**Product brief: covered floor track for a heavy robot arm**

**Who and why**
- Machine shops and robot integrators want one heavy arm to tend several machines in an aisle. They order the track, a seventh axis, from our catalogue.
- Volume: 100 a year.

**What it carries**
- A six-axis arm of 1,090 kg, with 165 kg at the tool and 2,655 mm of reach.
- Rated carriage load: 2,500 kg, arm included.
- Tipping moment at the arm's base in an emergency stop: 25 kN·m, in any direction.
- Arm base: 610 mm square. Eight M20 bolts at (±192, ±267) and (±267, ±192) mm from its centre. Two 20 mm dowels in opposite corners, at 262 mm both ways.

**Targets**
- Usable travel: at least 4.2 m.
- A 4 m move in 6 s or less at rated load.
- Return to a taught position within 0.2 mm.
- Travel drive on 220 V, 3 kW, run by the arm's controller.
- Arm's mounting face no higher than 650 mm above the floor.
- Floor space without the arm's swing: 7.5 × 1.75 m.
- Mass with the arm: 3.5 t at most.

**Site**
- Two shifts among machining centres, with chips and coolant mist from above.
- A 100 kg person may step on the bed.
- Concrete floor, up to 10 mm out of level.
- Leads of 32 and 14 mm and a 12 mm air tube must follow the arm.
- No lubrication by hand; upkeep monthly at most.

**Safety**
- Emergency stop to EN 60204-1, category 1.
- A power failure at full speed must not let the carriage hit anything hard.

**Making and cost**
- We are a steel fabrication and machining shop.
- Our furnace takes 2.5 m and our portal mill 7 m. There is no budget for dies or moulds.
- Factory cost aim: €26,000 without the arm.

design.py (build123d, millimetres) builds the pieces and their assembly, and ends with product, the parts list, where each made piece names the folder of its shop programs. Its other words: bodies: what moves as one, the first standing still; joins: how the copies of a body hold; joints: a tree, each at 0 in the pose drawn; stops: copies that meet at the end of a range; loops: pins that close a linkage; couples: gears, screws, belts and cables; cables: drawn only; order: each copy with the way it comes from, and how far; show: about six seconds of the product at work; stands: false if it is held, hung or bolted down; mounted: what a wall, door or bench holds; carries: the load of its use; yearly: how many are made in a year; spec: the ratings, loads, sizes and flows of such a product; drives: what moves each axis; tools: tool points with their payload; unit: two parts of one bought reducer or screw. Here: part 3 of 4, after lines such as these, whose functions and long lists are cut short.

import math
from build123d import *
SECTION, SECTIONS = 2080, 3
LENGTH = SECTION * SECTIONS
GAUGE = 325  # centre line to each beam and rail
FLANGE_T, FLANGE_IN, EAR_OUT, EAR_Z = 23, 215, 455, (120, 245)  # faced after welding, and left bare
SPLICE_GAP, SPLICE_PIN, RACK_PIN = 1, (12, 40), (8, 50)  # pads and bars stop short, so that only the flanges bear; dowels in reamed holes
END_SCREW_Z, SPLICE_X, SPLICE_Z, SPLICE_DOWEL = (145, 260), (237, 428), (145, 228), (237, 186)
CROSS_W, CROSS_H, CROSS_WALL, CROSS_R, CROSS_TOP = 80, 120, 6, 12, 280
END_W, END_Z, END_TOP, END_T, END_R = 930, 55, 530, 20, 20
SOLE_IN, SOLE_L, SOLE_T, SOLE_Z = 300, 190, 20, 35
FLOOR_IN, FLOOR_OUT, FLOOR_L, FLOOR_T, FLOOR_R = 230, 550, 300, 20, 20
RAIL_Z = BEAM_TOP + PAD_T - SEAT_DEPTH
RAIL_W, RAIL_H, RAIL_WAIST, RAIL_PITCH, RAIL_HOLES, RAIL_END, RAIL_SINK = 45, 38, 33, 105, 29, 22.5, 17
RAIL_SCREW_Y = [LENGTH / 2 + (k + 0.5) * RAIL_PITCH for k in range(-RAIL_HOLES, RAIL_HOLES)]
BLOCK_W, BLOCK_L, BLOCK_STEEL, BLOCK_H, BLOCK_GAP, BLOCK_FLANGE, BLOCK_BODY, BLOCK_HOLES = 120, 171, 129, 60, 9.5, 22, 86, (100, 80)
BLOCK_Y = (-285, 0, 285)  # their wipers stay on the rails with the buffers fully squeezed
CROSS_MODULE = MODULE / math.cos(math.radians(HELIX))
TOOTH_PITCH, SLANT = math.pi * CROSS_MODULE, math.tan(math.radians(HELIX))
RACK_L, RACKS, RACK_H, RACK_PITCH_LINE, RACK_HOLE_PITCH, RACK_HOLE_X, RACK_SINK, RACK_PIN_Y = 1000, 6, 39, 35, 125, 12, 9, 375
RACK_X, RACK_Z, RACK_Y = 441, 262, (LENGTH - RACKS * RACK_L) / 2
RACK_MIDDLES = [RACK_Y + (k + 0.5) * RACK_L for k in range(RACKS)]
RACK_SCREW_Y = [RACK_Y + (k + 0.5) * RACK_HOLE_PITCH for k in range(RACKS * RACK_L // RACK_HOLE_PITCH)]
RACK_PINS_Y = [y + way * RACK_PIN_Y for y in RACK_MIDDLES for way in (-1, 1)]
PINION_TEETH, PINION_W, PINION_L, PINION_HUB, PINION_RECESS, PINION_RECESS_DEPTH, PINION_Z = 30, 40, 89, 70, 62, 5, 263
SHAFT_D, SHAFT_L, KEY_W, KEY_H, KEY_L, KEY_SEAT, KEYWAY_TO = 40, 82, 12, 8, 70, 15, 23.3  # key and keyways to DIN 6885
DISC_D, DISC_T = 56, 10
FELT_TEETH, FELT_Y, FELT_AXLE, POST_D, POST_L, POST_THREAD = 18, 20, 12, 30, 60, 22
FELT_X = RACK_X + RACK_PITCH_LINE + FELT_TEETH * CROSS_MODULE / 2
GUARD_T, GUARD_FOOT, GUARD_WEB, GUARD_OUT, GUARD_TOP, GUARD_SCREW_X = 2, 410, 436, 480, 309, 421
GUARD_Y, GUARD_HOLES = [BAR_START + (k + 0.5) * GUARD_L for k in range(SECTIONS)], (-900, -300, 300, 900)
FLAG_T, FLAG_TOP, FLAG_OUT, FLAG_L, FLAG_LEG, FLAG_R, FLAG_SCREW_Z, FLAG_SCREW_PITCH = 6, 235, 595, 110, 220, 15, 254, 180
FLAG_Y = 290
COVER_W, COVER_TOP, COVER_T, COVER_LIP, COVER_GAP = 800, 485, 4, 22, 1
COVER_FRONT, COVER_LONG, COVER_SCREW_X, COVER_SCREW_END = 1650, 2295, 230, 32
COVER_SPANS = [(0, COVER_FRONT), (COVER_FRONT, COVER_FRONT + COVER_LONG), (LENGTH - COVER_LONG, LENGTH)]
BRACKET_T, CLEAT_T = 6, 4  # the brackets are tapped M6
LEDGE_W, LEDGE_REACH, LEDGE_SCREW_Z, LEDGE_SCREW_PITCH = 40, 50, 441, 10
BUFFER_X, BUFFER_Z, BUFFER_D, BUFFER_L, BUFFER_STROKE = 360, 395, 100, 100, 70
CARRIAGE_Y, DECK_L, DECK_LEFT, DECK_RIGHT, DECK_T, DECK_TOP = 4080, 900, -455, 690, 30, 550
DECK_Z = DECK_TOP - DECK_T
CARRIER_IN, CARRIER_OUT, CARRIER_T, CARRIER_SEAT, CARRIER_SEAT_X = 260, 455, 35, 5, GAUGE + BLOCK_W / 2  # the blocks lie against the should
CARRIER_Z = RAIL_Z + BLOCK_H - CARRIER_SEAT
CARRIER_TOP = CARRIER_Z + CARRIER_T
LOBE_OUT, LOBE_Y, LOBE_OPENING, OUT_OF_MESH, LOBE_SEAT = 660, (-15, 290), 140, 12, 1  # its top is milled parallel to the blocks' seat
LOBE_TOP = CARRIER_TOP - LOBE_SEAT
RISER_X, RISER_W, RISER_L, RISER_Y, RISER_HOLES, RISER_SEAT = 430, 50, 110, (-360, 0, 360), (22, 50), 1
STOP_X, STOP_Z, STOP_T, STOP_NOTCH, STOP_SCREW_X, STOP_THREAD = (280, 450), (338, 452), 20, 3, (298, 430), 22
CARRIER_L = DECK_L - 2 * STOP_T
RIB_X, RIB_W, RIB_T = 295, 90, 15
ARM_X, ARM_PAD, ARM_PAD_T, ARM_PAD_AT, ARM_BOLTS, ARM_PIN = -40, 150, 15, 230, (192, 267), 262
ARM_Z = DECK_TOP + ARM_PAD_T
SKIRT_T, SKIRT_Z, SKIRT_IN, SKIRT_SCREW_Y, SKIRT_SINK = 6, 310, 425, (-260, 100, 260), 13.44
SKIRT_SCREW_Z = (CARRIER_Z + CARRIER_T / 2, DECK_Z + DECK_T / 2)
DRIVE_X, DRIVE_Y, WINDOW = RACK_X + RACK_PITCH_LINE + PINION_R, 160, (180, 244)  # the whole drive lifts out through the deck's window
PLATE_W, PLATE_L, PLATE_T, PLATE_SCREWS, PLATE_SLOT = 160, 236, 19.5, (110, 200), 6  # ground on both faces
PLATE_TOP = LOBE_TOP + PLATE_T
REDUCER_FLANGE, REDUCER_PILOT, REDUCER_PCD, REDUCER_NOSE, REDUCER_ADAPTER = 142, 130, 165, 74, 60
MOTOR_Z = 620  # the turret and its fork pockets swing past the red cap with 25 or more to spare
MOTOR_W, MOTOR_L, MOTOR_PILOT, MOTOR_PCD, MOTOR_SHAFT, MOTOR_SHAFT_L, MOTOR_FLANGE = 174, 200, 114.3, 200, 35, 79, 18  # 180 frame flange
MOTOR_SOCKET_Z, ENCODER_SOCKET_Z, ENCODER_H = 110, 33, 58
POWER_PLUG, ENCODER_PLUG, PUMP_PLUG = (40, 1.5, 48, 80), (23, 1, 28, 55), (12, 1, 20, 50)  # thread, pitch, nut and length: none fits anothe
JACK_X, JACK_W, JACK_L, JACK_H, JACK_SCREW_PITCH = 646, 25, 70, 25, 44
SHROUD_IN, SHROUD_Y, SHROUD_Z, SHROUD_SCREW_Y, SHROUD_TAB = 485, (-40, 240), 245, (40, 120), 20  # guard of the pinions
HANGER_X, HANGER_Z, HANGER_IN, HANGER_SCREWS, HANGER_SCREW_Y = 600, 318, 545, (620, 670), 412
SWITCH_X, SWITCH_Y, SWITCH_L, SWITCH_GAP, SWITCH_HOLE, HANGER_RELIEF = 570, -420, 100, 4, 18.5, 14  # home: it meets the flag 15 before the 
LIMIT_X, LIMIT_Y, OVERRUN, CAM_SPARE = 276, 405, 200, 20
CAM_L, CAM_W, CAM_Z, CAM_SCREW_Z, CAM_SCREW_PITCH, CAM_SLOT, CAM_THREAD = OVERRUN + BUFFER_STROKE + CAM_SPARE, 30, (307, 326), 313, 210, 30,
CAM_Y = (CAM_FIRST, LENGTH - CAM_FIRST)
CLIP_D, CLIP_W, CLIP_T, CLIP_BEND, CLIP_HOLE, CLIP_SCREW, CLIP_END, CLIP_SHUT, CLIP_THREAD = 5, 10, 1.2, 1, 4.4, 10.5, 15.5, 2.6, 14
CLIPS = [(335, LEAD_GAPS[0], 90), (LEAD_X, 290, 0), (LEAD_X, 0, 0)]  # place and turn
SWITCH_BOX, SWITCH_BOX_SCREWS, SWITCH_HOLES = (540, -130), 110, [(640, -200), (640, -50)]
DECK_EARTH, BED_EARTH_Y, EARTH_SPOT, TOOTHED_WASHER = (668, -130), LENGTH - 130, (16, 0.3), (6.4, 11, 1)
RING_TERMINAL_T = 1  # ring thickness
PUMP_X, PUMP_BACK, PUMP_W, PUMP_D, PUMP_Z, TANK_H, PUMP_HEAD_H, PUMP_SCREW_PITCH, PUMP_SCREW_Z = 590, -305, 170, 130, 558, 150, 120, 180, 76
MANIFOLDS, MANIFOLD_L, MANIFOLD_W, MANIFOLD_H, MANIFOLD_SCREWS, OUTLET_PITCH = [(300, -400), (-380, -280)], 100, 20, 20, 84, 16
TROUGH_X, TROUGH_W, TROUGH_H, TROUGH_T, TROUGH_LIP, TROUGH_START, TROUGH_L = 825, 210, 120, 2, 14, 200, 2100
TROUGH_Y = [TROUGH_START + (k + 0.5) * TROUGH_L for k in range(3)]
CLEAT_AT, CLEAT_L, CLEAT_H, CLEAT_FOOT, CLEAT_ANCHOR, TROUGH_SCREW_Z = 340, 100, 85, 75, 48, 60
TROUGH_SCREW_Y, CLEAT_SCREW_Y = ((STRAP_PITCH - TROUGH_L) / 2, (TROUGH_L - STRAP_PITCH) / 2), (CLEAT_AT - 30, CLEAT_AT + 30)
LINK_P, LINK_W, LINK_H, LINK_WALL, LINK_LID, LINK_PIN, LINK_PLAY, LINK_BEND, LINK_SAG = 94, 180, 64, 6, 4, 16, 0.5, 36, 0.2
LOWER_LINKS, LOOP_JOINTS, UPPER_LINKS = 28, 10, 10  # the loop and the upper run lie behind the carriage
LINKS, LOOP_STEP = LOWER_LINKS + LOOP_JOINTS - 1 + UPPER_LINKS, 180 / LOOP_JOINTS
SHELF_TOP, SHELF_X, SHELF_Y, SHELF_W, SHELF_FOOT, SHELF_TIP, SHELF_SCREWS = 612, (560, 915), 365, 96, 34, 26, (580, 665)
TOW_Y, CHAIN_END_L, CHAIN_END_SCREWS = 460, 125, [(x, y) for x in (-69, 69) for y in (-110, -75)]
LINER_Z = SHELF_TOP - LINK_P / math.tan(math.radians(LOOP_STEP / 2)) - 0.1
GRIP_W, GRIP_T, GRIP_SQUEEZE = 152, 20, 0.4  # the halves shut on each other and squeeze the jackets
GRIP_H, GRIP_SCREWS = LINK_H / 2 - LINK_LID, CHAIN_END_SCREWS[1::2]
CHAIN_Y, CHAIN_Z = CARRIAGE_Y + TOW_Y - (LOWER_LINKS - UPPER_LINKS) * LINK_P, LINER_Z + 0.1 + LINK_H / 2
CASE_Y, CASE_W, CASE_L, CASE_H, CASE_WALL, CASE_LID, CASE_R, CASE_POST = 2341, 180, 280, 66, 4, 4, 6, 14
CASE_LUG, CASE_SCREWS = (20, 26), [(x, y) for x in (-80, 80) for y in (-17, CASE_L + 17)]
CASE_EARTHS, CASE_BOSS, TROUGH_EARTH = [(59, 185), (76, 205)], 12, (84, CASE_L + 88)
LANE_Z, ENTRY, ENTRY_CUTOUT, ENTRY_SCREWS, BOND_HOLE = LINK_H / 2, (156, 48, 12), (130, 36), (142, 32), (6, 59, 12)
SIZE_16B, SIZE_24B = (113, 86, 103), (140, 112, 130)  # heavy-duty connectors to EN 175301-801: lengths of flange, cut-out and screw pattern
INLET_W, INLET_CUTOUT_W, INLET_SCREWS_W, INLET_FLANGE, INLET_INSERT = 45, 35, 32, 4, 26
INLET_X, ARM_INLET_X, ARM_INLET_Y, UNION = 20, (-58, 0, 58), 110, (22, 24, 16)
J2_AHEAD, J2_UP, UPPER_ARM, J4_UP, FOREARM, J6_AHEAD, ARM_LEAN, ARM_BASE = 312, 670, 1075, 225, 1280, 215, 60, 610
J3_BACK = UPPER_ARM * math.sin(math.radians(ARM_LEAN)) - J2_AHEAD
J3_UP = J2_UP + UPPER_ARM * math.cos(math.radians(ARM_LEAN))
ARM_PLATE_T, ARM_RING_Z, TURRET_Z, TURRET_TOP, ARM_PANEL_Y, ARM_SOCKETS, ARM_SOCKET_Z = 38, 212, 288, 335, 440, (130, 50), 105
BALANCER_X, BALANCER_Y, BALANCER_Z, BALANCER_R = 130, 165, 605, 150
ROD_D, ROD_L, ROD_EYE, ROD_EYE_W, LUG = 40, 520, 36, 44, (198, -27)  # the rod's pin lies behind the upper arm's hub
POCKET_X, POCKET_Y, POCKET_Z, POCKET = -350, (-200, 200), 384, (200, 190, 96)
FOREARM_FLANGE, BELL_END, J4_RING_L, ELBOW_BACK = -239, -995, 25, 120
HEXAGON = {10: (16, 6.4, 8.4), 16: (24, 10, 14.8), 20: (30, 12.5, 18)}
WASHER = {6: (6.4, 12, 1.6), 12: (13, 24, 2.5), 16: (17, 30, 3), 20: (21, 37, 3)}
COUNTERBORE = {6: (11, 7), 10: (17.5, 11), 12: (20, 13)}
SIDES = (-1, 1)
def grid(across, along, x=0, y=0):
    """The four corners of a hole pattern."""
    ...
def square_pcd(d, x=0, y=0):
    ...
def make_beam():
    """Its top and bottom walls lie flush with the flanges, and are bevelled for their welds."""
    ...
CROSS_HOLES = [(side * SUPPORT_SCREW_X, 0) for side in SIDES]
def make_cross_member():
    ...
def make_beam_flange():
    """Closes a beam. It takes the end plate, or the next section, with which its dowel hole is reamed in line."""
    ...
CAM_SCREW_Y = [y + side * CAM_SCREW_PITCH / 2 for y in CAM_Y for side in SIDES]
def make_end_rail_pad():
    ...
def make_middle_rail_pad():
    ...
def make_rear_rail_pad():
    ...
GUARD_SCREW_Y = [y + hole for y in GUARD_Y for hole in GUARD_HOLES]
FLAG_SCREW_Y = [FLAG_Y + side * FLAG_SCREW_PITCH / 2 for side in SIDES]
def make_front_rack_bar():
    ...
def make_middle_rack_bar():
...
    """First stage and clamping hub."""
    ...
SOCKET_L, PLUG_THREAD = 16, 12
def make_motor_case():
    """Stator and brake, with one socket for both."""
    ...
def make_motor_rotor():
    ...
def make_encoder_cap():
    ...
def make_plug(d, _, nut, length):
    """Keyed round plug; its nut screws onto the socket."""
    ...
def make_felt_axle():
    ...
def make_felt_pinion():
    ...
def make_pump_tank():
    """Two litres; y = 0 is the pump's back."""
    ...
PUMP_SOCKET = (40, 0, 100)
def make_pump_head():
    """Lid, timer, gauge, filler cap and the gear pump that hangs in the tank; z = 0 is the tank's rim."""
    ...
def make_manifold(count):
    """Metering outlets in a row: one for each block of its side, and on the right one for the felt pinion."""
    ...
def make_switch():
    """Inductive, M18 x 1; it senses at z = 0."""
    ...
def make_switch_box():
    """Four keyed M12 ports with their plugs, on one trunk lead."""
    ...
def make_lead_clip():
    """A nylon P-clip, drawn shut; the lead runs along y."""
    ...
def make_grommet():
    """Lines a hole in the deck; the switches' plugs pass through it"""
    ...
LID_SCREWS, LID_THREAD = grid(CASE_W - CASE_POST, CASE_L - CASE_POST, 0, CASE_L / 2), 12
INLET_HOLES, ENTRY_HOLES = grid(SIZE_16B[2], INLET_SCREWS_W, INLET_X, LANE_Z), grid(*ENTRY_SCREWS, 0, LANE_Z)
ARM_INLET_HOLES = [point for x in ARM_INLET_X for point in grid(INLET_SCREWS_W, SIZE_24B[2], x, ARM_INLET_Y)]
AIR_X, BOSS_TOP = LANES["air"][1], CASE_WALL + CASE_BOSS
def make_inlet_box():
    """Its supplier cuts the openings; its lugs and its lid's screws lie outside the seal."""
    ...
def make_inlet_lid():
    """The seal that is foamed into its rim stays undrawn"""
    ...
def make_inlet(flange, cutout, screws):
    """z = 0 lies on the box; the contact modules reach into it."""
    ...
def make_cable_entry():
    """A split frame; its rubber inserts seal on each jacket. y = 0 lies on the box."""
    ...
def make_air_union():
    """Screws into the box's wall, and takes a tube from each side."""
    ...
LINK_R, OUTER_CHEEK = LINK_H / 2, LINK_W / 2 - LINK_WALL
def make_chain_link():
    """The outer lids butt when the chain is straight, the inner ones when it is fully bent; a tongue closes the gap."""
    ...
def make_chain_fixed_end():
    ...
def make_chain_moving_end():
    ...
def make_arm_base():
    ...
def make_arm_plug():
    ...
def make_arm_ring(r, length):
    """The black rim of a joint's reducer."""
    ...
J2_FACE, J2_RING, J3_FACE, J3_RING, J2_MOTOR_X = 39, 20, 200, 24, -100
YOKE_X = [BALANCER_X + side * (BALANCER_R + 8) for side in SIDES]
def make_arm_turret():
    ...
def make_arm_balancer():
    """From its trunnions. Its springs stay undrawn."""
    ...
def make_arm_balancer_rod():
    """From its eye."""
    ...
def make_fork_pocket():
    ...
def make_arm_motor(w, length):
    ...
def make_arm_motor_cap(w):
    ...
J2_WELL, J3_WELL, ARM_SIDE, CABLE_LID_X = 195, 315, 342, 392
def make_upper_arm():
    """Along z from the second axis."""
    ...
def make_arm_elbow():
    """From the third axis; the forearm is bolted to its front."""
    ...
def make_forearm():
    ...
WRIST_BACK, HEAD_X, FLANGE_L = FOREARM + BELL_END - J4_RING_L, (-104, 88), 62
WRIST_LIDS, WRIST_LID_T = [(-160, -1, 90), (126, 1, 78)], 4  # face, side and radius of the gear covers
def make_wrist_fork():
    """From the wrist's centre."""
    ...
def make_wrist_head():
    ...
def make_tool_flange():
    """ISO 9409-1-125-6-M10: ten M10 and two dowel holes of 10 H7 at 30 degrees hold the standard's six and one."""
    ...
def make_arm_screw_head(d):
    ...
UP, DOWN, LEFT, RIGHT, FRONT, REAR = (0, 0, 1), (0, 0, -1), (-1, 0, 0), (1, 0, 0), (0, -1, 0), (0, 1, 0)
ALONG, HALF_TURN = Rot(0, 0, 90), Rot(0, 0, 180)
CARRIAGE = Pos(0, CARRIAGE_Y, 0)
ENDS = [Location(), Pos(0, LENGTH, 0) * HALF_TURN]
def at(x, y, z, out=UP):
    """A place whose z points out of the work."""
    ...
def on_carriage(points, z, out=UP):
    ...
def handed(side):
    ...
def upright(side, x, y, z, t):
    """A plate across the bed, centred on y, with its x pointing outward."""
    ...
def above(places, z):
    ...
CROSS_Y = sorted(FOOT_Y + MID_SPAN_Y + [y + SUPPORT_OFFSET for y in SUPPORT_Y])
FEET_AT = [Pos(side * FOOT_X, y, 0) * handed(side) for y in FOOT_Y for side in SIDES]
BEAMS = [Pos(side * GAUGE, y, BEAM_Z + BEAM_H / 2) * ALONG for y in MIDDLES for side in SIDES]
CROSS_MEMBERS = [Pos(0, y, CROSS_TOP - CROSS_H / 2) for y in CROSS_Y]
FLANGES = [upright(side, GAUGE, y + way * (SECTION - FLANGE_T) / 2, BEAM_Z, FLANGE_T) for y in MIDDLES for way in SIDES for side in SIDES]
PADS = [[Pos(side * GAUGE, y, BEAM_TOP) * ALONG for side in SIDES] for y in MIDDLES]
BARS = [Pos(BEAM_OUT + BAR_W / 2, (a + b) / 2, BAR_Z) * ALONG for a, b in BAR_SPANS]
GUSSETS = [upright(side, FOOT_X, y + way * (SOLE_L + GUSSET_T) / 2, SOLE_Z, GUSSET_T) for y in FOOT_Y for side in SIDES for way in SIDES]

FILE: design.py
PULLS = [foot * Pos(*hole) for foot in FEET_AT for hole in PULL_HOLES]
ANCHORS = [foot * Pos(*hole) for foot in FEET_AT for hole in ANCHOR_HOLES]
SPLICE_BOLTS = [end * at(side * x, SECTION - FLANGE_T, z, FRONT) for end in ENDS for side in SIDES for x in SPLICE_X for z in SPLICE_Z]
SPLICE_BACKS = [place * at(0, 0, -2 * FLANGE_T, DOWN) for place in SPLICE_BOLTS]
SPLICE_PINS = [end * at(side * SPLICE_DOWEL[0], SECTION + SPLICE_PIN[1] / 2, SPLICE_DOWEL[1], FRONT) for end in ENDS for side in SIDES]
END_PLATES = [end * at(0, 0, END_Z, FRONT) for end in ENDS]
END_SCREWS = [plate * Pos(*hole, END_T) for plate in END_PLATES for hole in END_BOLTS]
DOME_NUTS = [plate * Pos(*hole, END_T) for plate in END_PLATES for hole in END_BUFFERS]
BUFFERS = [plate * at(*hole, 0, DOWN) for plate in END_PLATES for hole in END_BUFFERS]
LEDGES = [end * Pos(side * COVER_SCREW_X, 0, LEDGE_SCREW_Z) for end in ENDS for side in SIDES]
LEDGE_SCREWS = [plate * at(*hole, -BRACKET_T, DOWN) for plate in END_PLATES for hole in END_SMALL]
RAILS = [Pos(side * GAUGE, LENGTH / 2, RAIL_Z) * handed(way) for way in SIDES for side in SIDES]
RAIL_SCREWS = [Pos(side * GAUGE, y, RAIL_Z + RAIL_H - RAIL_SINK) for y in RAIL_SCREW_Y for side in SIDES]
RACKS_AT = [Pos(RACK_X, y, RACK_Z) for y in RACK_MIDDLES]
RACK_SCREWS = [Pos(RACK_X + RACK_HOLE_X, y, RACK_Z + RACK_H - RACK_SINK) for y in RACK_SCREW_Y]
RACK_PINS = [Pos(RACK_X + RACK_HOLE_X, y, RACK_Z + RACK_H - RACK_PIN[1]) for y in RACK_PINS_Y]
GUARDS = [Pos(GUARD_SCREW_X, y, GUARD_Z) for y in GUARD_Y]
GUARD_SCREWS = [Pos(GUARD_SCREW_X, y, GUARD_Z + GUARD_T) for y in GUARD_SCREW_Y]
FLAG_SCREWS = [at(FLAG_X + FLAG_T, y, FLAG_SCREW_Z, RIGHT) for y in FLAG_SCREW_Y]
CAMS = [Pos(CAM_X, y, CAM_SCREW_Z) for y in CAM_Y]
CAM_SCREWS = [at(CAM_X - GUARD_T, y, CAM_SCREW_Z, LEFT) for y in CAM_SCREW_Y]
SUPPORTS = [Pos(0, y, CROSS_TOP) for y in CROSS_Y]
SUPPORT_SCREWS = [support * Pos(*hole, BRACKET_T) for support in SUPPORTS for hole in CROSS_HOLES]
COVERS = [Pos(0, (a + b) / 2, COVER_TOP) for a, b in COVER_SPANS]
COVER_SCREWS = [panel * Pos(*hole) for panel, (a, b) in zip(COVERS, COVER_SPANS) for hole in cover_holes(b - a)]

BLOCKS = on_carriage([(side * GAUGE, y) for side in SIDES for y in BLOCK_Y], RAIL_Z)
CARRIERS = on_carriage([(side * GAUGE, 0) for side in SIDES], CARRIER_Z)
CARRIER_SCREWS = [plate * Pos(*hole, CARRIER_T - COUNTERBORE[12][1]) for plate in CARRIERS for hole in BLOCK_SCREWS]
RISERS = on_carriage([(side * RISER_X, y) for side in SIDES for y in RISER_Y], CARRIER_TOP)
STOP_BLOCKS = [upright(side, BUFFER_X, CARRIAGE_Y + end * (CARRIER_L + STOP_T) / 2, BUFFER_Z, STOP_T) for side in SIDES for end in SIDES]
STOP_SCREWS = [at(side * x, CARRIAGE_Y + end * DECK_L / 2, BUFFER_Z, (0, end, 0)) for side in SIDES for end in SIDES for x in STOP_SCREW_X]
RIBS = on_carriage([(side * RIB_X, 0) for side in SIDES], DECK_Z)
ARM_PADS = [CARRIAGE * Pos(ARM_X, 0, DECK_TOP) * Rot(0, 0, 90 * k) * Pos(ARM_PAD_AT, ARM_PAD_AT) for k in range(4)]
SKIRT_SCREWS = [at(DECK_LEFT - SKIRT_T, CARRIAGE_Y + y, z, LEFT) for y in SKIRT_SCREW_Y for z in SKIRT_SCREW_Z]

SWITCH_POINTS = [(SWITCH_X, SWITCH_Y, FLAG_TOP + SWITCH_GAP), *[(LIMIT_X, end * LIMIT_Y, CAM_Z[1] + SWITCH_GAP) for end in SIDES]]
SWITCH_SEATS, SWITCH_NUT_H = [(HANGER_Z + BRACKET_T, HANGER_Z), *[(CARRIER_TOP, CARRIER_Z + CARRIER_SEAT)] * 2], 4
SWITCH_NUTS = [CARRIAGE * at(x, y, z, out) for (x, y, _), seats in zip(SWITCH_POINTS, SWITCH_SEATS) for z, out in zip(seats, (UP, DOWN))]
LEAD_CLIPS = [CARRIAGE * Pos(x, y, CARRIER_TOP) * Rot(0, 0, turn) for x, y, turn in CLIPS]
PUMP = CARRIAGE * Pos(PUMP_X, PUMP_BACK, PUMP_Z)
PUMP_SCREWS = [at(PUMP_X + x, CARRIAGE_Y + PUMP_BACK - 6, PUMP_SCREW_Z, FRONT) for x, _ in STAND_TAPPED]
MANIFOLDS_AT = [place * turn for place, turn in zip(on_carriage(MANIFOLDS, DECK_TOP), (Location(), ALONG))]


def meshed(x, y, teeth):
    """A gear's place, turned so that a tooth lies in a gap of the rack."""
    gap = RACK_Y + (PINION_Z - RACK_Z - RACK_H / 2) * SLANT - CARRIAGE_Y - y
    gap -= round(gap / TOOTH_PITCH) * TOOTH_PITCH
    return CARRIAGE * Pos(x, y, 0) * Rot(0, 0, -math.degrees(gap / (teeth * CROSS_MODULE / 2)))


DRIVE, PINION, FELT = CARRIAGE * Pos(DRIVE_X, DRIVE_Y, 0), meshed(DRIVE_X, DRIVE_Y, PINION_TEETH), meshed(FELT_X, FELT_Y, FELT_TEETH)
DISC_Z, JACK_Z = PINION_Z + PINION_RECESS_DEPTH - DISC_T, LOBE_TOP + JACK_H / 2
PLUG_SEAT, PLUGS = SOCKET_L - PLUG_THREAD, (POWER_PLUG, ENCODER_PLUG, PUMP_PLUG)
PLUG_POINTS = [((DRIVE_X + MOTOR_W / 2 + PLUG_SEAT, DRIVE_Y, MOTOR_Z + MOTOR_SOCKET_Z), RIGHT),
               ((DRIVE_X + 44 + PLUG_SEAT, DRIVE_Y, MOTOR_Z + MOTOR_L + ENCODER_SOCKET_Z), RIGHT),
               ((PUMP_X + PUMP_SOCKET[0], PUMP_BACK + PLUG_SEAT, PUMP_Z + TANK_H + PUMP_SOCKET[2]), REAR)]
PLUGS_AT = [CARRIAGE * at(*point, out) for point, out in PLUG_POINTS]

CLEATS = [Pos(TROUGH_X + side * (TROUGH_W / 2 + TROUGH_T), y + CLEAT_AT, 0) * handed(side) for y in TROUGH_Y for side in SIDES]
CLEAT_ANCHORS = [cleat * Pos(CLEAT_ANCHOR, 0) for cleat in CLEATS]
STRAPS = [at(TROUGH_X + side * (TROUGH_W / 2 + TROUGH_T), y - TROUGH_L / 2, TROUGH_SCREW_Z, (side, 0, 0)) for side in SIDES for y in TROUGH_Y[1:]]
BARE_SCREW_Y = (TROUGH_Y[0] + TROUGH_SCREW_Y[0], TROUGH_Y[-1] + TROUGH_SCREW_Y[1])
TROUGH_POINTS = [(side, middle + y, middle + y not in BARE_SCREW_Y) for side in SIDES for middle in TROUGH_Y for y, _ in TROUGH_HOLES]
TROUGH_SCREWS = [at(TROUGH_X + side * (TROUGH_W / 2 - TROUGH_T), y, TROUGH_SCREW_Z, (-side, 0, 0)) for side, y, _ in TROUGH_POINTS]
TROUGH_NUTS = [at(TROUGH_X + side * (TROUGH_W / 2 + TROUGH_T + backed * CLEAT_T), y, TROUGH_SCREW_Z, (side, 0, 0)) for side, y, backed in TROUGH_POINTS]
CLINCH_NUTS = [at(TROUGH_X + x, y, LINER_Z - TROUGH_T, DOWN) for x, y in LINER_FLOOR_HOLES]
CHAIN_ENDS = [Pos(TROUGH_X, CHAIN_Y, CHAIN_Z - 0.1), Pos(TROUGH_X, CARRIAGE_Y + TOW_Y, SHELF_TOP + LINK_R)]
CHAIN_SCREWS = [end * Pos(*hole, LINK_LID - LINK_R) for end in CHAIN_ENDS for hole in CHAIN_END_SCREWS[::2]]
GRIPS = [end * Pos(0, GRIP_SCREWS[0][1]) * Rot(-90 * side, 0, 0) * Pos(0, 0, -GRIP_T / 2) for side in SIDES for end in CHAIN_ENDS]
GRIP_BOLTS = [end * Pos(*hole, GRIP_H) for end in CHAIN_ENDS for hole in GRIP_SCREWS]
CASE = Pos(TROUGH_X, CASE_Y, LINER_Z)
LID = CASE * Pos(0, 0, CASE_H + CASE_LID)
ARM_INLETS = [LID * Pos(x, ARM_INLET_Y) * ALONG for x in ARM_INLET_X]
INLET_SCREWS = [CASE * at(x, -INLET_FLANGE, z, FRONT) for x, z in INLET_HOLES] + [LID * Pos(*hole, INLET_FLANGE) for hole in ARM_INLET_HOLES]
EARTHS = [CARRIAGE * Pos(*DECK_EARTH, DECK_TOP - EARTH_SPOT[1]) * ALONG, *[CASE * Pos(*boss, BOSS_TOP) * ALONG for boss in CASE_EARTHS],
          CASE * Pos(*TROUGH_EARTH) * HALF_TURN * ALONG, at(FLAG_X, BED_EARTH_Y, FLAG_SCREW_Z, RIGHT)]
EARTH_RINGS = above(EARTHS[:-1], TOOTHED_WASHER[2])
EARTH_SCREWS = above(EARTH_RINGS, RING_TERMINAL_T) + above(EARTHS[-1:], TOOTHED_WASHER[2])


def headings(travel):
    """The slope of each link when the carriage has moved so far; the loop goes half as far."""
    return [min(max(LOOP_STEP * (k + 1 - LOWER_LINKS - travel / 2 / LINK_P), 0), 180) for k in range(LINKS)]


def bends(travel):
    slopes = headings(travel)
    return [b - a for a, b in zip([0] + slopes, slopes)]


CHAIN = [Pos(TROUGH_X, CHAIN_Y, CHAIN_Z)]
for bend in bends(0)[1:]:
    CHAIN.append(CHAIN[-1] * Pos(0, LINK_P, 0) * Rot(bend, 0, 0))

BASE = CARRIAGE * Pos(ARM_X, 0, ARM_Z)
SHOULDER = BASE * Pos(0, -J2_AHEAD, J2_UP) * Rot(-ARM_LEAN, 0, 0)
ELBOW = BASE * Pos(0, J3_BACK, J3_UP)
WRIST = ELBOW * Pos(0, -FOREARM, J4_UP)
TRUNNION, ROD_PIN = BASE * Pos(BALANCER_X, BALANCER_Y, BALANCER_Z), Pos((SHOULDER * Pos(BALANCER_X, *LUG)).position)
ROD_WAY = (TRUNNION.position - ROD_PIN.position).normalized()
BALANCER_TILT = Rot(math.degrees(math.asin(ROD_WAY.Z)), 0, 0)
MAIN_MOTOR, WRIST_MOTOR = (174, 195), (105, 150)
MAIN_MOTORS = [BASE * Pos(-190, 5, TURRET_TOP), BASE * at(J2_MOTOR_X, -J2_AHEAD, J2_UP, LEFT) * Rot(0, 0, 180), ELBOW * at(0, 0, 0, LEFT) * Rot(0, 0, 180)]
WRIST_MOTORS = [ELBOW * at(x, ELBOW_BACK, J4_UP + z, REAR) * Rot(0, 0, turn) for x, z, turn in ((-56, 40, 0), (56, 40, 0), (0, -68, 180))]
TRUNNION_CAPS = [BASE * at(x + side * 46, BALANCER_Y, BALANCER_Z, (side, 0, 0)) for x, side in zip(YOKE_X, SIDES)]


def bolt_ring(place, r, count):
    return [place * Rot(0, 0, 360 * (k + 0.5) / count) * Pos(r, 0) for k in range(count)]


J3_HUB = SHOULDER * at(J3_WELL, 0, UPPER_ARM, RIGHT)
UPPER_ARM_HEADS = bolt_ring(SHOULDER * at(J2_WELL, 0, 0, RIGHT), 125, 20) + [J3_HUB * Pos(70, 0)]
UPPER_ARM_HEADS += [J3_HUB * Rot(0, 0, 120 * sector + 10 * k) * Pos(88 if k % 2 else 106, 0) for sector in range(3) for k in range(2, 11)]
FOREARM_HEADS = bolt_ring(ELBOW * at(0, FOREARM_FLANGE - 26, J4_UP, FRONT), 126, 14)
COVER_HEADS = {  # the small screws of the arm's lids, panels and clamps, by the link that carries them
    "carriage": [BASE * at(x, ARM_PANEL_Y, z, REAR) for x in (-205, 20, 205) for z in (25, 183)] + [BASE * at(x, ARM_PANEL_Y + 3, z, REAR) for x, z in grid(59, 64, -32.5, 105)],
    "turret": [BASE * at(400, y, z, RIGHT) for y, z in ((-290, 440), (-200, 370), (35, 405))] + [BASE * Pos(190, y, 385) for y in (168, 207)],
    "balancer": [TRUNNION * BALANCER_TILT * at(side * 52, 290, 0, REAR) for side in SIDES],
    "upper arm": [SHOULDER * at(CABLE_LID_X, y, z, RIGHT) for y, z in grid(146, 196, -15, 545)] + [SHOULDER * at(395, y, z, RIGHT) for y, z in grid(84, 580, -15, 560)],
    "wrist": [head for x, side, r in WRIST_LIDS for head in bolt_ring(WRIST * at(x + side * WRIST_LID_T, 0, 0, (side, 0, 0)), r - 10, 8)],
}
SMALL_HEADS = [head for heads in COVER_HEADS.values() for head in heads]

if __name__ == "__main__":
    beam, cross_member, beam_flange, gusset, sole, floor_plate = make_beam(), make_cross_member(), make_beam_flange(), make_gusset(), make_sole(), make_floor_plate()
    end_rail_pad, middle_rail_pad, rear_rail_pad = make_end_rail_pad(), make_middle_rail_pad(), make_rear_rail_pad()
    end_plate, ledge, support = make_end_plate(), make_cover_ledge(), make_cover_support()
    guard, cam, long_cover, riser, rib, arm_pad = make_rack_guard(), make_overtravel_cam(), make_long_cover(), make_riser(), make_deck_rib(), make_arm_pad()
    left_side, right_side, trough_floor, cleat, strap = make_left_trough_side(), make_right_trough_side(), make_trough_floor(), make_trough_cleat(), make_trough_strap()
    cable_clamp, stop_block, rail_cap, flange_nut = make_cable_clamp(), make_stop_block(), make_rail_cap(), make_flange_nut()
    rail, block, rack, buffer, link, switch, arm_inlet = make_rail(), make_block(), make_rack(), make_buffer(), make_chain_link(), make_switch(), make_inlet(*SIZE_24B)
    cap = {size: make_cap_screw(*size) for size in ((4, 8), (4, 12), (4, 16), (6, 12), (6, 30), (6, 70), (8, 20), (8, 30), (8, 45), (10, 25), (10, 50), (12, 35), (12, 45), (16, 40), (16, 110), (20, 45), (20, 80), (20, 100))}
    button, long_button, stop_screw = make_button_screw(6, 12), make_button_screw(6, 16), make_button_screw(8, 35)
    flush_screw, splice_bolt = make_countersunk_screw(), make_hex_screw(16, 70)
    nut, washer, toothed_washer = {d: make_nut(d) for d in HEXAGON}, {d: make_washer(*sizes) for d, sizes in WASHER.items()}, make_washer(*TOOTHED_WASHER)
    ring_terminal, ring_sleeve, lead_clip = make_ring_terminal_terminal(), make_ring_terminal_sleeve(), make_lead_clip()
    dome_nut, switch_nut, clinch_nut, grommet = make_dome_nut(), make_nut(18, 24, SWITCH_NUT_H), make_clinch_nut(), make_grommet()
    pin = {size: make_pin(*size) for size in (SPLICE_PIN, RACK_PIN, (10, 30), (10, 40), (16, 60), (20, 40))}
    main_motor, wrist_motor, main_cap, wrist_cap = make_arm_motor(*MAIN_MOTOR), make_arm_motor(*WRIST_MOTOR), make_arm_motor_cap(MAIN_MOTOR[0]), make_arm_motor_cap(WRIST_MOTOR[0])
    pocket, trunnion_cap, screw_head, small_head, arm_plug = make_fork_pocket(), make_arm_ring(48, 3), make_arm_screw_head(12), make_arm_screw_head(6), make_arm_plug()
    assembly = Compound(children=[
        *[p * beam for p in BEAMS],  # Beam
        *[p * cross_member for p in CROSS_MEMBERS],  # Cross member
        *[p * beam_flange for p in FLANGES],  # Beam flange
        *[p * end_rail_pad for p in PADS[0]],  # End rail pad
        *[p * middle_rail_pad for p in PADS[1]],  # Middle rail pad
        *[p * rear_rail_pad for p in PADS[2]],  # Rear rail pad
        BARS[0] * make_front_rack_bar(),  # Front rack bar-1
        BARS[1] * make_middle_rack_bar(),  # Middle rack bar-1
        BARS[2] * make_rear_rack_bar(),  # Rear rack bar-1
        *[p * gusset for p in GUSSETS],  # Gusset
        *[p * sole for p in above(FEET_AT, SOLE_Z)],  # Sole
        *[p * floor_plate for p in FEET_AT],  # Floor plate
        *[p * pin[16, 60] for p in ANCHORS],  # Anchor
        *[p * washer[16] for p in above(ANCHORS, FLOOR_T)],  # Anchor washer
        *[p * nut[16] for p in above(ANCHORS, FLOOR_T + 3)],  # Anchor nut
        *[p * cap[20, 100] for p in above(FEET_AT, FLOOR_T + 100)],  # Levelling screw
        *[p * nut[20] for p in above(FEET_AT, SOLE_Z + SOLE_T)],  # Levelling nut
        *[p * cap[16, 110] for p in above(PULLS, 1 + 110)],  # Hold-down screw
        *[p * washer[16] for p in above(PULLS, SOLE_Z + SOLE_T)],  # Hold-down washer
        *[p * nut[16] for p in above(PULLS, SOLE_Z + SOLE_T + 3)],  # Hold-down nut
        *[p * pin[SPLICE_PIN] for p in SPLICE_PINS],  # Splice pin
        *[p * splice_bolt for p in SPLICE_BOLTS],  # Splice bolt
        *[p * washer[16] for p in SPLICE_BACKS],  # Splice washer
        *[p * nut[16] for p in above(SPLICE_BACKS, 3)],  # Splice nut
        *[p * rail for p in RAILS],  # Rail
        *[p * cap[12, 35] for p in RAIL_SCREWS],  # Rail screw
        *[p * rail_cap for p in above(RAIL_SCREWS, 12)],  # Rail cap
        *[p * rack for p in RACKS_AT],  # Rack
        *[p * cap[8, 45] for p in RACK_SCREWS],  # Rack screw
        *[p * pin[RACK_PIN] for p in RACK_PINS],  # Rack pin
        *[p * guard for p in GUARDS],  # Rack guard
        *[p * button for p in GUARD_SCREWS],  # Guard screw
        Pos(FLAG_X, FLAG_Y, FLAG_SCREW_Z) * make_switch_flag(),  # Switch flag-1
        *[p * long_button for p in FLAG_SCREWS],  # Flag screw
        *[p * cam for p in CAMS],  # Overtravel cam
        *[p * button for p in CAM_SCREWS],  # Cam screw
        *[p * end_plate for p in END_PLATES],  # End plate
        *[p * washer[20] for p in END_SCREWS],  # End washer
        *[p * cap[20, 45] for p in above(END_SCREWS, 3)],  # End screw
        *[p * buffer for p in BUFFERS],  # Buffer
        *[p * dome_nut for p in DOME_NUTS],  # Dome nut
        *[p * ledge for p in LEDGES],  # Cover ledge
        *[p * cap[4, 12] for p in LEDGE_SCREWS],  # Ledge screw
        *[p * support for p in SUPPORTS],  # Cover support
        *[p * cap[6, 12] for p in SUPPORT_SCREWS],  # Support screw
        COVERS[0] * make_short_cover(),  # Short cover-1
        *[p * long_cover for p in COVERS[1:]],  # Long cover
        *[p * button for p in COVER_SCREWS],  # Cover screw
        *[p * block for p in BLOCKS],  # Block
        CARRIERS[0] * make_left_carrier(),  # Left carrier-1
        CARRIERS[1] * make_right_carrier(),  # Right carrier-1
        *[p * cap[12, 35] for p in CARRIER_SCREWS],  # Block screw
        *[p * riser for p in RISERS],  # Riser
        *[p * stop_block for p in STOP_BLOCKS],  # Stop block
        *[p * stop_screw for p in STOP_SCREWS],  # Stop screw
        CARRIAGE * Pos(0, 0, DECK_Z) * make_deck(),  # Deck-1
        *[p * rib for p in RIBS],  # Deck rib
        *[p * arm_pad for p in ARM_PADS],  # Arm pad
        *[p * pin[10, 40] for p in on_carriage(DECK_PINS, DECK_Z + RISER_SEAT - RISER_PIN_DEPTH)],  # Deck dowel
        *[p * cap[12, 35] for p in on_carriage(DECK_SCREWS, DECK_TOP - COUNTERBORE[12][1])],  # Deck screw
        CARRIAGE * Pos(DECK_LEFT, 0, SKIRT_Z + SKIRT_H / 2) * make_skirt(),  # Skirt-1
        *[p * flush_screw for p in SKIRT_SCREWS],  # Skirt screw
        DRIVE * Pos(0, 0, LOBE_TOP) * make_drive_plate(),  # Drive plate-1
        *[DRIVE * Pos(*p, PLATE_TOP) * washer[12] for p in grid(*PLATE_SCREWS)],  # Plate washer
        *[DRIVE * Pos(*p, PLATE_TOP + 2.5) * cap[12, 45] for p in grid(*PLATE_SCREWS)],  # Plate screw
        DRIVE * Pos(0, 0, PLATE_TOP) * make_reducer_housing(),  # Reducer housing-1
        DRIVE * Pos(0, 0, PLATE_TOP) * make_reducer_input(),  # Reducer input-1
        PINION * Pos(0, 0, PLATE_TOP) * make_reducer_output(),  # Reducer output-1
        *[DRIVE * at(*p, LOBE_TOP + COUNTERBORE[10][1], DOWN) * cap[10, 25] for p in square_pcd(REDUCER_PCD)],  # Reducer screw
        PINION * at(KEY_SEAT, 0, PLATE_TOP + KEY_Z, RIGHT) * ALONG * make_key(),  # Key-1
        PINION * Pos(0, 0, PINION_Z) * make_pinion(),  # Pinion-1
        PINION * Pos(0, 0, DISC_Z) * make_end_disc(),  # End disc-1
        PINION * at(0, 0, DISC_Z, DOWN) * cap[16, 40],  # Disc screw-1
        DRIVE * Pos(0, 0, MOTOR_Z) * make_motor_case(),  # Motor case-1
        DRIVE * Pos(0, 0, MOTOR_Z) * make_motor_rotor(),  # Motor rotor-1
        DRIVE * at(CLAMP_X, CLAMP_SEAT, PLATE_TOP + CLAMP_Z, REAR) * cap[8, 30],  # Clamp screw-1
        DRIVE * at(CLAMP_X, MOTOR_W / 2, PLATE_TOP + CLAMP_Z, REAR) * make_reducer_plug(),  # Reducer plug-1
        DRIVE * Pos(0, 0, MOTOR_Z + MOTOR_L) * make_encoder_cap(),  # Encoder cap-1
        *[DRIVE * Pos(*p, MOTOR_Z + MOTOR_FLANGE) * cap[12, 35] for p in square_pcd(MOTOR_PCD)],  # Motor screw
        PLUGS_AT[0] * make_plug(*POWER_PLUG),  # Plug-1
        PLUGS_AT[1] * make_plug(*ENCODER_PLUG),  # Encoder plug-1
        PLUGS_AT[2] * make_plug(*PUMP_PLUG),  # Pump plug-1
        CARRIAGE * Pos(JACK_X, DRIVE_Y, LOBE_TOP) * make_jack_block(),  # Jack block-1
        *[CARRIAGE * Pos(JACK_X, DRIVE_Y + y, LOBE_TOP + JACK_H) * cap[8, 45] for _, y in JACK_HOLES],  # Jack block screw
        DRIVE * at(PLATE_W / 2 + 60, 0, JACK_Z, RIGHT) * make_hex_screw(10, 60),  # Jack screw-1
        CARRIAGE * at(JACK_X + JACK_W / 2, DRIVE_Y, JACK_Z, RIGHT) * nut[10],  # Jack nut-1
        FELT * Pos(0, 0, CARRIER_Z) * make_felt_post(),  # Felt post-1
        FELT * Pos(0, 0, LOBE_TOP) * cap[10, 50],  # Post screw-1
        FELT * Pos(0, 0, CARRIER_Z - POST_L) * make_felt_axle(),  # Felt axle-1
        FELT * Pos(0, 0, PINION_Z) * make_felt_pinion(),  # Felt pinion-1
        CARRIAGE * Pos(LOBE_OUT, 0, SHROUD_Z + SHROUD_H / 2) * make_pinion_guard(),  # Pinion guard-1
        *[at(LOBE_OUT + GUARD_T, CARRIAGE_Y + y, SHROUD_SCREW_Z, RIGHT) * button for y in SHROUD_SCREW_Y],  # Pinion guard screw
        CARRIAGE * Pos(HANGER_MIDDLE, -DECK_L / 2, DECK_Z) * make_front_switch_hanger(),  # Front switch hanger-1
        *[p * cap[6, 30] for p in on_carriage(DECK_HANGER_HOLES, DECK_TOP - COUNTERBORE[6][1])],  # Hanger screw
        *[CARRIAGE * Pos(*p) * switch for p in SWITCH_POINTS],  # Proximity switch
        *[p * switch_nut for p in SWITCH_NUTS],  # Switch nut
        *[p * lead_clip for p in LEAD_CLIPS],  # Lead clip
        *[p * Pos(CLIP_SCREW, 0, CLIP_SHUT) * cap[4, 12] for p in LEAD_CLIPS],  # Clip screw
        CARRIAGE * Pos(*SWITCH_BOX, DECK_TOP) * make_switch_box(),  # Switch box-1
        *[p * grommet for p in on_carriage(SWITCH_HOLES, DECK_TOP)],  # Grommet
        MANIFOLDS_AT[0] * make_manifold(4),  # Right oil manifold-1
        MANIFOLDS_AT[1] * make_manifold(3),  # Left oil manifold-1

        *[p * cap[6, 30] for p in on_carriage(MANIFOLD_HOLES + SWITCH_BOX_HOLES, DECK_TOP + MANIFOLD_H)],  # Manifold screw
        *[p * toothed_washer for p in EARTHS],  # Earth washer
        *[p * ring_terminal for p in EARTH_RINGS],  # Earth terminal
        *[p * ring_sleeve for p in EARTH_RINGS],  # Earth sleeve
        *[p * button for p in EARTH_SCREWS],  # Earth screw
        CARRIAGE * Pos(PUMP_X, PUMP_BACK, DECK_TOP) * make_pump_stand(),  # Pump stand-1
        PUMP * make_pump_tank(),  # Pump tank-1
        PUMP * Pos(0, 0, TANK_H) * make_pump_head(),  # Pump head-1
        *[p * cap[6, 12] for p in PUMP_SCREWS],  # Pump screw
        CARRIAGE * Pos(SHELF_MIDDLE, SHELF_Y, DECK_TOP) * make_chain_bracket(),  # Chain bracket-1
        *[p * cap[8, 20] for p in on_carriage(STAND_HOLES + SHELF_HOLES, DECK_TOP + BRACKET_T)],  # Bracket screw
        *[Pos(TROUGH_X - TROUGH_W / 2, y, 0) * left_side for y in TROUGH_Y],  # Left trough side
        *[Pos(TROUGH_X + TROUGH_W / 2, y, 0) * right_side for y in TROUGH_Y],  # Right trough side
        *[Pos(TROUGH_X, y, LINER_Z) * trough_floor for y in TROUGH_Y[::2]],  # Trough floor
        Pos(TROUGH_X, TROUGH_Y[1], LINER_Z) * make_anchor_floor(),  # Anchor floor-1
        *[p * cleat for p in CLEATS],  # Trough cleat
        *[p * strap for p in STRAPS],  # Trough strap
        *[p * pin[10, 30] for p in CLEAT_ANCHORS],  # Cleat anchor
        *[p * nut[10] for p in above(CLEAT_ANCHORS, CLEAT_T)],  # Cleat nut
        *[p * long_button for p in TROUGH_SCREWS],  # Trough screw
        *[p * flange_nut for p in TROUGH_NUTS],  # Trough nut
        *[p * clinch_nut for p in CLINCH_NUTS],  # Clinch nut
        CHAIN_ENDS[0] * make_chain_fixed_end(),  # Chain fixed end-1
        CHAIN_ENDS[1] * make_chain_moving_end(),  # Chain moving end-1
        *[p * link for p in CHAIN],  # Chain link
        *[p * button for p in CHAIN_SCREWS],  # Chain screw
        *[p * cable_clamp for p in GRIPS],  # Cable clamp
        *[p * washer[6] for p in GRIP_BOLTS],  # Cable clamp washer
        *[p * cap[6, 70] for p in above(GRIP_BOLTS, WASHER[6][2])],  # Cable clamp screw
        CASE * make_inlet_box(),  # Inlet box-1
        *[CASE * Pos(*p, CASE_WALL) * button for p in CASE_SCREWS],  # Panel screw
        CASE * Pos(0, 0, CASE_H) * make_inlet_lid(),  # Inlet lid-1
        *[LID * Pos(*p) * cap[4, 12] for p in LID_SCREWS],  # Lid screw
        CASE * at(INLET_X, 0, LANE_Z, FRONT) * make_inlet(*SIZE_16B),  # Inlet-1
        ARM_INLETS[0] * arm_inlet,  # Signal inlet-1
        *[p * arm_inlet for p in ARM_INLETS[1:]],  # Power inlet
        *[p * cap[4, 8] for p in INLET_SCREWS],  # Inlet screw
        CASE * at(AIR_X, 0, LANE_Z, FRONT) * make_air_union(),  # Air union-1
        CASE * Pos(0, CASE_L, LANE_Z) * make_cable_entry(),  # Cable entry-1
        *[CASE * at(x, CASE_L + ENTRY[2], z, REAR) * cap[4, 16] for x, z in ENTRY_HOLES],  # Entry screw
        *[BASE * Pos(*p, -ARM_PAD_T) * pin[20, 40] for p in ARM_PINS],  # Arm dowel
        *[BASE * Pos(*p, ARM_PLATE_T) * washer[20] for p in ARM_HOLES],  # Arm washer
        *[BASE * Pos(*p, ARM_PLATE_T + 3) * cap[20, 80] for p in ARM_HOLES],  # Arm bolt
        BASE * make_arm_base(),  # Arm base-1
        *[BASE * Pos(x, ARM_PANEL_Y, ARM_SOCKET_Z) * arm_plug for x in ARM_SOCKETS],  # Arm plug
        BASE * Pos(0, 0, ARM_RING_Z) * make_arm_ring(219, TURRET_Z - ARM_RING_Z),  # Arm J1 reducer-1
        BASE * make_arm_turret(),  # Arm turret-1
        TRUNNION * BALANCER_TILT * make_arm_balancer(),  # Arm balancer-1
        ROD_PIN * BALANCER_TILT * make_arm_balancer_rod(),  # Arm balancer rod-1
        *[p * trunnion_cap for p in TRUNNION_CAPS],  # Arm trunnion cap
        *[BASE * Pos(POCKET_X, y, POCKET_Z) * pocket for y in POCKET_Y],  # Arm fork pocket
        *[p * main_motor for p in MAIN_MOTORS],  # Arm main motor
        *[p * main_cap for p in above(MAIN_MOTORS, MAIN_MOTOR[1])],  # Arm main encoder
        SHOULDER * at(J2_FACE, 0, 0, RIGHT) * make_arm_ring(182, J2_RING),  # Arm J2 reducer-1
        SHOULDER * make_upper_arm(),  # Arm upper link-1
        *[p * screw_head for p in UPPER_ARM_HEADS + FOREARM_HEADS],  # Arm screw head
        *[p * small_head for p in SMALL_HEADS],  # Arm cover screw
        ELBOW * at(J3_FACE, 0, 0, RIGHT) * make_arm_ring(158, J3_RING),  # Arm J3 reducer-1
        ELBOW * make_arm_elbow(),  # Arm elbow-1
        ELBOW * Pos(0, 0, J4_UP) * make_forearm(),  # Arm forearm-1
        *[p * wrist_motor for p in WRIST_MOTORS],  # Arm wrist motor
        *[p * wrist_cap for p in above(WRIST_MOTORS, WRIST_MOTOR[1])],  # Arm wrist encoder
        ELBOW * at(0, BELL_END, J4_UP, FRONT) * make_arm_ring(121, J4_RING_L),  # Arm J4 reducer-1
        WRIST * make_wrist_fork(),  # Arm wrist fork-1
        WRIST * make_wrist_head(),  # Arm wrist head-1
        WRIST * at(0, FLANGE_L - J6_AHEAD, 0, FRONT) * make_tool_flange(),  # Arm tool flange-1
    ])


# ---------------------------------------------------------------- the product
def copies(name, first, last=None):
    """copies(name, n) are the first n; copies(name, a, b) those from a to b."""
    return [f"{name}-{k}" for k in (range(first, last + 1) if last else range(1, first + 1))]


def xyz(place, *point):
    return [round(v, 3) for v in (place * Pos(*(point or (0, 0, 0)))).position]


def made(name, finish="#69727f paint", material="mild steel S235"):
    return {name: {"folder": name.lower().replace(" ", "_"), "material": material, "finish": finish}}


def standard(finish, sizes):
    return {name: {"bought": size, "finish": finish} for size, names in sizes.items() for name in names.split(", ")}


def unit(sold_as, material, finish, grams, threads=None, **more):
    return {"bought": sold_as, "material": material, "finish": finish, "grams": grams, **({"threads": threads} if threads else {}), **more}


def thread(d, pitch, start, end, male=False):
    return {"male": male, "d": d, "pitch": pitch, "from": list(start), "to": list(end)}


def tapped(d, pitch, points, z0, z1):
    return [thread(d, pitch, (*p, z0), (*p, z1)) for p in points]


HEAVY_PLATE = "structural steel S355"  # for the plates that carry the arm's emergency stop
YELLOW, GREY, BLACK, RED, BRIGHT = "#e6b400 paint", "#3c3d3c paint", "black paint", "#c0202c plastic", "ground steel"
RING_TERMINAL = "crimp ring terminal M6, yellow, 4-6 mm2"
GUIDE = "profile rail and long flanged block, size 45, 95 kN"
REDUCER = "planetary gearbox reducer 142, 15:1, 450 N m rated and 800 at peak, long output bearing"
MOTOR = "AC servo motor 3 kW 220 V 13 A, 2000 rpm, 14.3 N m, with thermal protector, 24 V holding brake of 35 N m and absolute encoder"
FELT_UNIT, OIL_PUMP = "felt oiling pinion on its axle, module 4, 18 teeth, left hand", "electric oil pump 220 V 25 W, 2 l, with timer"
ENERGY_CHAIN, ROBOT = "closed energy chain, 56 x 155 inside, pitch 94, R300", "six-axis servo robot R-2000iC/165F"
ARM_PARTS = {"base": (1, GREY, 115), "plug": (2, "grey paint", 1), "J1 reducer": (1, BLACK, 70), "turret": (1, YELLOW, 215), "balancer": (1, YELLOW, 89), "balancer rod": (1, BRIGHT, 6),
             "trunnion cap": (2, BLACK, 0.2), "fork pocket": (2, BLACK, 6), "main motor": (3, BLACK, 27), "main encoder": (3, RED, 0.5), "J2 reducer": (1, BLACK, 16),
             "upper link": (1, YELLOW, 165), "screw head": (len(UPPER_ARM_HEADS + FOREARM_HEADS), "blackened steel", 0.02), "cover screw": (len(SMALL_HEADS), "blackened steel", 0.003),
             "J3 reducer": (1, BLACK, 14), "elbow": (1, YELLOW, 135),
             "forearm": (1, YELLOW, 69), "wrist motor": (3, BLACK, 8), "wrist encoder": (3, RED, 0.3), "J4 reducer": (1, BLACK, 9), "wrist fork": (1, YELLOW, 32),
             "wrist head": (1, YELLOW, 22), "tool flange": (1, "blackened steel", 10)}  # copies, finish, kg

PIECES = {}
for name in ("Beam flange", "Gusset", "Sole", "End plate", "Left carrier", "Right carrier", "Riser", "Deck"):
    PIECES |= made(name, material=HEAVY_PLATE)
for name in ("Beam", "Cross member", "End rail pad", "Middle rail pad", "Rear rail pad", "Front rack bar", "Middle rack bar", "Rear rack bar",
             "Cover ledge", "Cover support", "Stop block", "Deck rib", "Arm pad", "Skirt", "Front switch hanger", "Overtravel cam",
             "Pump stand", "Chain bracket", "Rack guard", "Switch flag", "Left trough side", "Right trough side", "Trough cleat", "Trough strap", "Pinion guard"):
    PIECES |= made(name)
PIECES |= made("Short cover", "#e9e7df paint") | made("Long cover", "#e9e7df paint") | made("Floor plate", "#77726a paint", HEAVY_PLATE)
PIECES |= made("Trough floor", "zinc steel", "galvanised steel DX51D") | made("Anchor floor", "zinc steel", "galvanised steel DX51D")
PIECES |= made("Drive plate", "blackened steel") | made("Jack block", "blackened steel") | made("End disc", "blackened steel", "steel C45")
PIECES |= made("Felt post", "zinc steel", "free-cutting steel 11SMnPb30") | made("Pinion", BRIGHT, "alloy steel 42CrMo4") | made("Cable clamp", "black plastic", "acetal (POM)")
PIECES["Sole"]["threads"] = tapped(20, 2.5, [(0, 0)], SOLE_T, 0)
PIECES["Floor plate"]["threads"] = tapped(16, 2, PULL_HOLES, FLOOR_T, 0)
PIECES |= standard("blackened steel", {
    "ISO4762 M4x8": "Inlet screw", "ISO4762 M4x12": "Ledge screw, Lid screw, Clip screw", "ISO4762 M4x16": "Entry screw",
    "ISO4762 M6x12": "Pump screw, Support screw", "ISO4762 M6x30": "Hanger screw, Manifold screw", "ISO4762 M6x70": "Cable clamp screw", "ISO4762 M8x20": "Bracket screw",
    "ISO4762 M8x30": "Clamp screw", "ISO4762 M8x45": "Rack screw, Jack block screw", "ISO4762 M10x25": "Reducer screw", "ISO4762 M10x50": "Post screw",
    "ISO4762 M12x35": "Rail screw, Block screw, Deck screw, Motor screw", "ISO4762 M12x45": "Plate screw", "ISO4762 M16x40": "Disc screw",
    "ISO4762 M20x45": "End screw", "ISO4762 M20x80": "Arm bolt", "ISO4017 M10x60": "Jack screw", "ISO4017 M16x70": "Splice bolt",
    "ISO7380 M6x12": "Cover screw, Chain screw, Panel screw", "ISO7380 M8x35": "Stop screw", "ISO4032 M10": "Jack nut", "ISO4032 M16": "Hold-down nut, Splice nut", "ISO4032 M20": "Levelling nut",
    "ISO7089 M6": "Cable clamp washer", "ISO7089 M12": "Plate washer", "ISO7089 M16": "Hold-down washer, Splice washer", "ISO7089 M20": "End washer, Arm washer"})
PIECES |= standard("zinc steel", {
    "ISO7380 M6x12": "Guard screw, Pinion guard screw, Cam screw, Earth screw", "ISO10642 M6x16": "Skirt screw",
    "ISO7380 M6x16": "Flag screw, Trough screw", "ISO4032 M10": "Cleat nut", "ISO4032 M16": "Anchor nut",
    "ISO7089 M16": "Anchor washer", "DIN1587 M16": "Dome nut", "CLINCH M6": "Clinch nut"})
PIECES |= standard(BRIGHT, {"ISO2338 8x50": "Rack pin", "ISO2338 10x40": "Deck dowel", "ISO2338 12x40": "Splice pin", "ISO2338 20x40": "Arm dowel"})
PIECES |= {
    # Of each anchor only what stands above the concrete is drawn and weighed
    "Anchor": unit("chemical anchor stud M16, 144 in the concrete", "steel", "zinc steel", 95, [thread(16, 2, (0, 0, 0), (0, 0, 60), True)]),
    "Cleat anchor": unit("wedge anchor M10, 60 in the concrete", "steel", "zinc steel", 18, [thread(10, 1.5, (0, 0, 0), (0, 0, 30), True)]),
    "Rail": unit(GUIDE, "bearing steel", BRIGHT, 31400),
    "Block": unit(GUIDE, "bearing steel", BRIGHT, 3700, tapped(12, 1.75, grid(*BLOCK_HOLES), BLOCK_H, BLOCK_H - BLOCK_FLANGE)),
    "Rack": unit("helical rack, module 4, 39 x 39 x 1000, hardened and ground, quality 6", "hardened steel", BRIGHT, 10500),
    "Buffer": unit("polyurethane buffer 100 x 100 with M16 stud, 0.78 kJ", "polyurethane rubber", "#b3261e rubber", 700, [thread(16, 2, (0, 0, 0), (0, 0, -BUFFER_STUD), True)]),
    "Key": unit("parallel key DIN6885 A 12 x 8 x 70, steel C45", "steel C45", "bright steel", 51),
    "Trough nut": unit("serrated flange nut M6, class 8, zinc plated, DIN 6923", "steel, class 8", "zinc steel", 3.8, tapped(6, 1, [(0, 0)], 0, 6)),
    "Earth washer": unit("serrated lock washer M6, zinc plated, DIN 6798 A", "spring steel", "zinc steel", 0.4),  # its teeth stay undrawn
    "Levelling screw": unit("socket cap screw M20 x 100, 12.9, threaded to the head", "steel", "blackened steel", 330, [thread(20, 2.5, (0, 0, 0), (0, 0, -100), True)]),
    "Hold-down screw": unit("socket cap screw M16 x 110, 12.9, threaded to the head", "steel", "blackened steel", 215, [thread(16, 2, (0, 0, 0), (0, 0, -110), True)]),
    "Earth terminal": unit(RING_TERMINAL, "copper, tinned", "tin", 1.87),
    "Earth sleeve": unit(RING_TERMINAL, "pvc", "yellow plastic", 0.19),
    "Rail cap": unit("brass closing cap for a size 45 rail, 20 x 5", "brass", "brass", 13),
    "Reducer plug": unit("closing plug M16 x 1.5 with a collar", "steel", "zinc steel", 22, [thread(16, 1.5, (0, 0, 0), (0, 0, -10), True)]),
    "Reducer housing": unit(REDUCER, "steel", "#2b2d31 paint", 15000, tapped(12, 1.75, square_pcd(MOTOR_PCD), REDUCER_H, REDUCER_H - 25) + tapped(10, 1.5, square_pcd(REDUCER_PCD), 0, 20)
                            + [thread(16, 1.5, (CLAMP_X, MOTOR_W / 2, CLAMP_Z), (CLAMP_X, MOTOR_W / 2 - 15, CLAMP_Z))]),
    "Reducer input": unit(REDUCER, "steel", BRIGHT, 3000, [thread(8, 1.25, (CLAMP_X, -HUB_SLIT / 2, CLAMP_Z), (CLAMP_X, -25, CLAMP_Z))]),
    "Reducer output": unit(REDUCER, "steel", BRIGHT, 6000, tapped(16, 2, [(0, 0)], COLLAR_Z - SHAFT_L, COLLAR_Z - SHAFT_L + SHAFT_THREAD)),
    "Motor case": unit(MOTOR, "steel", BLACK, 17000, [thread(*POWER_PLUG[:2], (MOTOR_W / 2, 0, MOTOR_SOCKET_Z), (MOTOR_W / 2 + SOCKET_L, 0, MOTOR_SOCKET_Z), True)]),
    "Motor rotor": unit(MOTOR, "steel", BRIGHT, 6500),
    "Encoder cap": unit(MOTOR, "PBT-GF30", RED, 500, [thread(*ENCODER_PLUG[:2], (44, 0, ENCODER_SOCKET_Z), (44 + SOCKET_L, 0, ENCODER_SOCKET_Z), True)]),
    "Plug": unit("keyed round power plug M40, three phases and earth 630 V 70 A, and two brake contacts, IP67", "zinc", "black plastic", 380, tapped(*POWER_PLUG[:2], [(0, 0)], 0, PLUG_THREAD)),
    "Encoder plug": unit("keyed round signal plug M23, 12 poles, shielded, IP67", "zinc", "black plastic", 130, tapped(*ENCODER_PLUG[:2], [(0, 0)], 0, PLUG_THREAD)),
    "Pump plug": unit("round power plug M12, S-coded, two poles and earth, 630 V 12 A, IP67", "zinc", "black plastic", 45, tapped(*PUMP_PLUG[:2], [(0, 0)], 0, PLUG_THREAD)),
    "Felt axle": unit(FELT_UNIT, "steel", "zinc steel", 110, [thread(10, 1.5, (0, 0, 0), (0, 0, 15), True)]),
    "Felt pinion": unit(FELT_UNIT, "felt", "#8a8a72 felt", 70),
    "Pump tank": unit(OIL_PUMP, "PC", "#45423a plastic", 2100),
    "Pump head": unit(OIL_PUMP, "aluminium", "#b9bdc4 paint", 2400, [thread(*PUMP_PLUG[:2], PUMP_SOCKET, (PUMP_SOCKET[0], SOCKET_L, PUMP_SOCKET[2]), True)]),
    "Right oil manifold": unit("oil metering manifold, through bore, four outlets for 4 mm tube", "brass", "brass", 350),
    "Left oil manifold": unit("oil metering manifold, closed end, three outlets for 4 mm tube", "brass", "brass", 340),
    "Proximity switch": unit("inductive proximity switch M18 x 1, 8 mm, 24 V PNP, normally closed, with M12 lead", "brass", "nickel", 110, [thread(18, 1, (0, 0, 10), (0, 0, SWITCH_L), True)]),
    "Switch nut": unit("lock nut M18 x 1", "brass", "nickel", 8, [thread(18, 1, (0, 0, 0), (0, 0, SWITCH_NUT_H))]),
    "Lead clip": unit("nylon P-clip 5 mm, 10 wide, M4, black", "pa6", "black plastic", 0.6, flexible=True),
    "Switch box": unit("passive sensor junction box 24 V, four M12 ports, IP67", "PBT-GF30", "black plastic", 200),
    "Grommet": unit("push-in cable bush of nitrile rubber for a hole of 25, bore 21, 30 long", "nitrile rubber", "black rubber", 6),
    "Inlet box": unit("die-cast terminal box 280 x 180 x 66, IP66", "aluminium", BLACK, 1350,
                      [thread(4, 0.7, (x, y, z), (x, y + way * CASE_WALL, z)) for holes, y, way in ((INLET_HOLES, 0, 1), (ENTRY_HOLES, CASE_L, -1)) for x, z in holes]
                      + tapped(4, 0.7, LID_SCREWS, CASE_H, CASE_H - LID_THREAD) + tapped(6, 1, CASE_EARTHS, BOSS_TOP, CASE_WALL)
                      + [thread(UNION[0], 1.5, (AIR_X, 0, LANE_Z), (AIR_X, CASE_WALL, LANE_Z))]),
    "Inlet lid": unit("die-cast lid with seal for a terminal box 280 x 180, IP66", "aluminium", BLACK, 420, tapped(4, 0.7, ARM_INLET_HOLES, CASE_LID, 0)),
    "Inlet": unit("heavy-duty modular panel connector with seal, size 16B, 500 V, three contacts of 70 A and signal modules, IP65", "aluminium", BLACK, 350),
    "Signal inlet": unit("heavy-duty modular panel connector with seal, size 24B, signal and brake modules 250 V 10 A, coded, IP65", "aluminium", BLACK, 400),
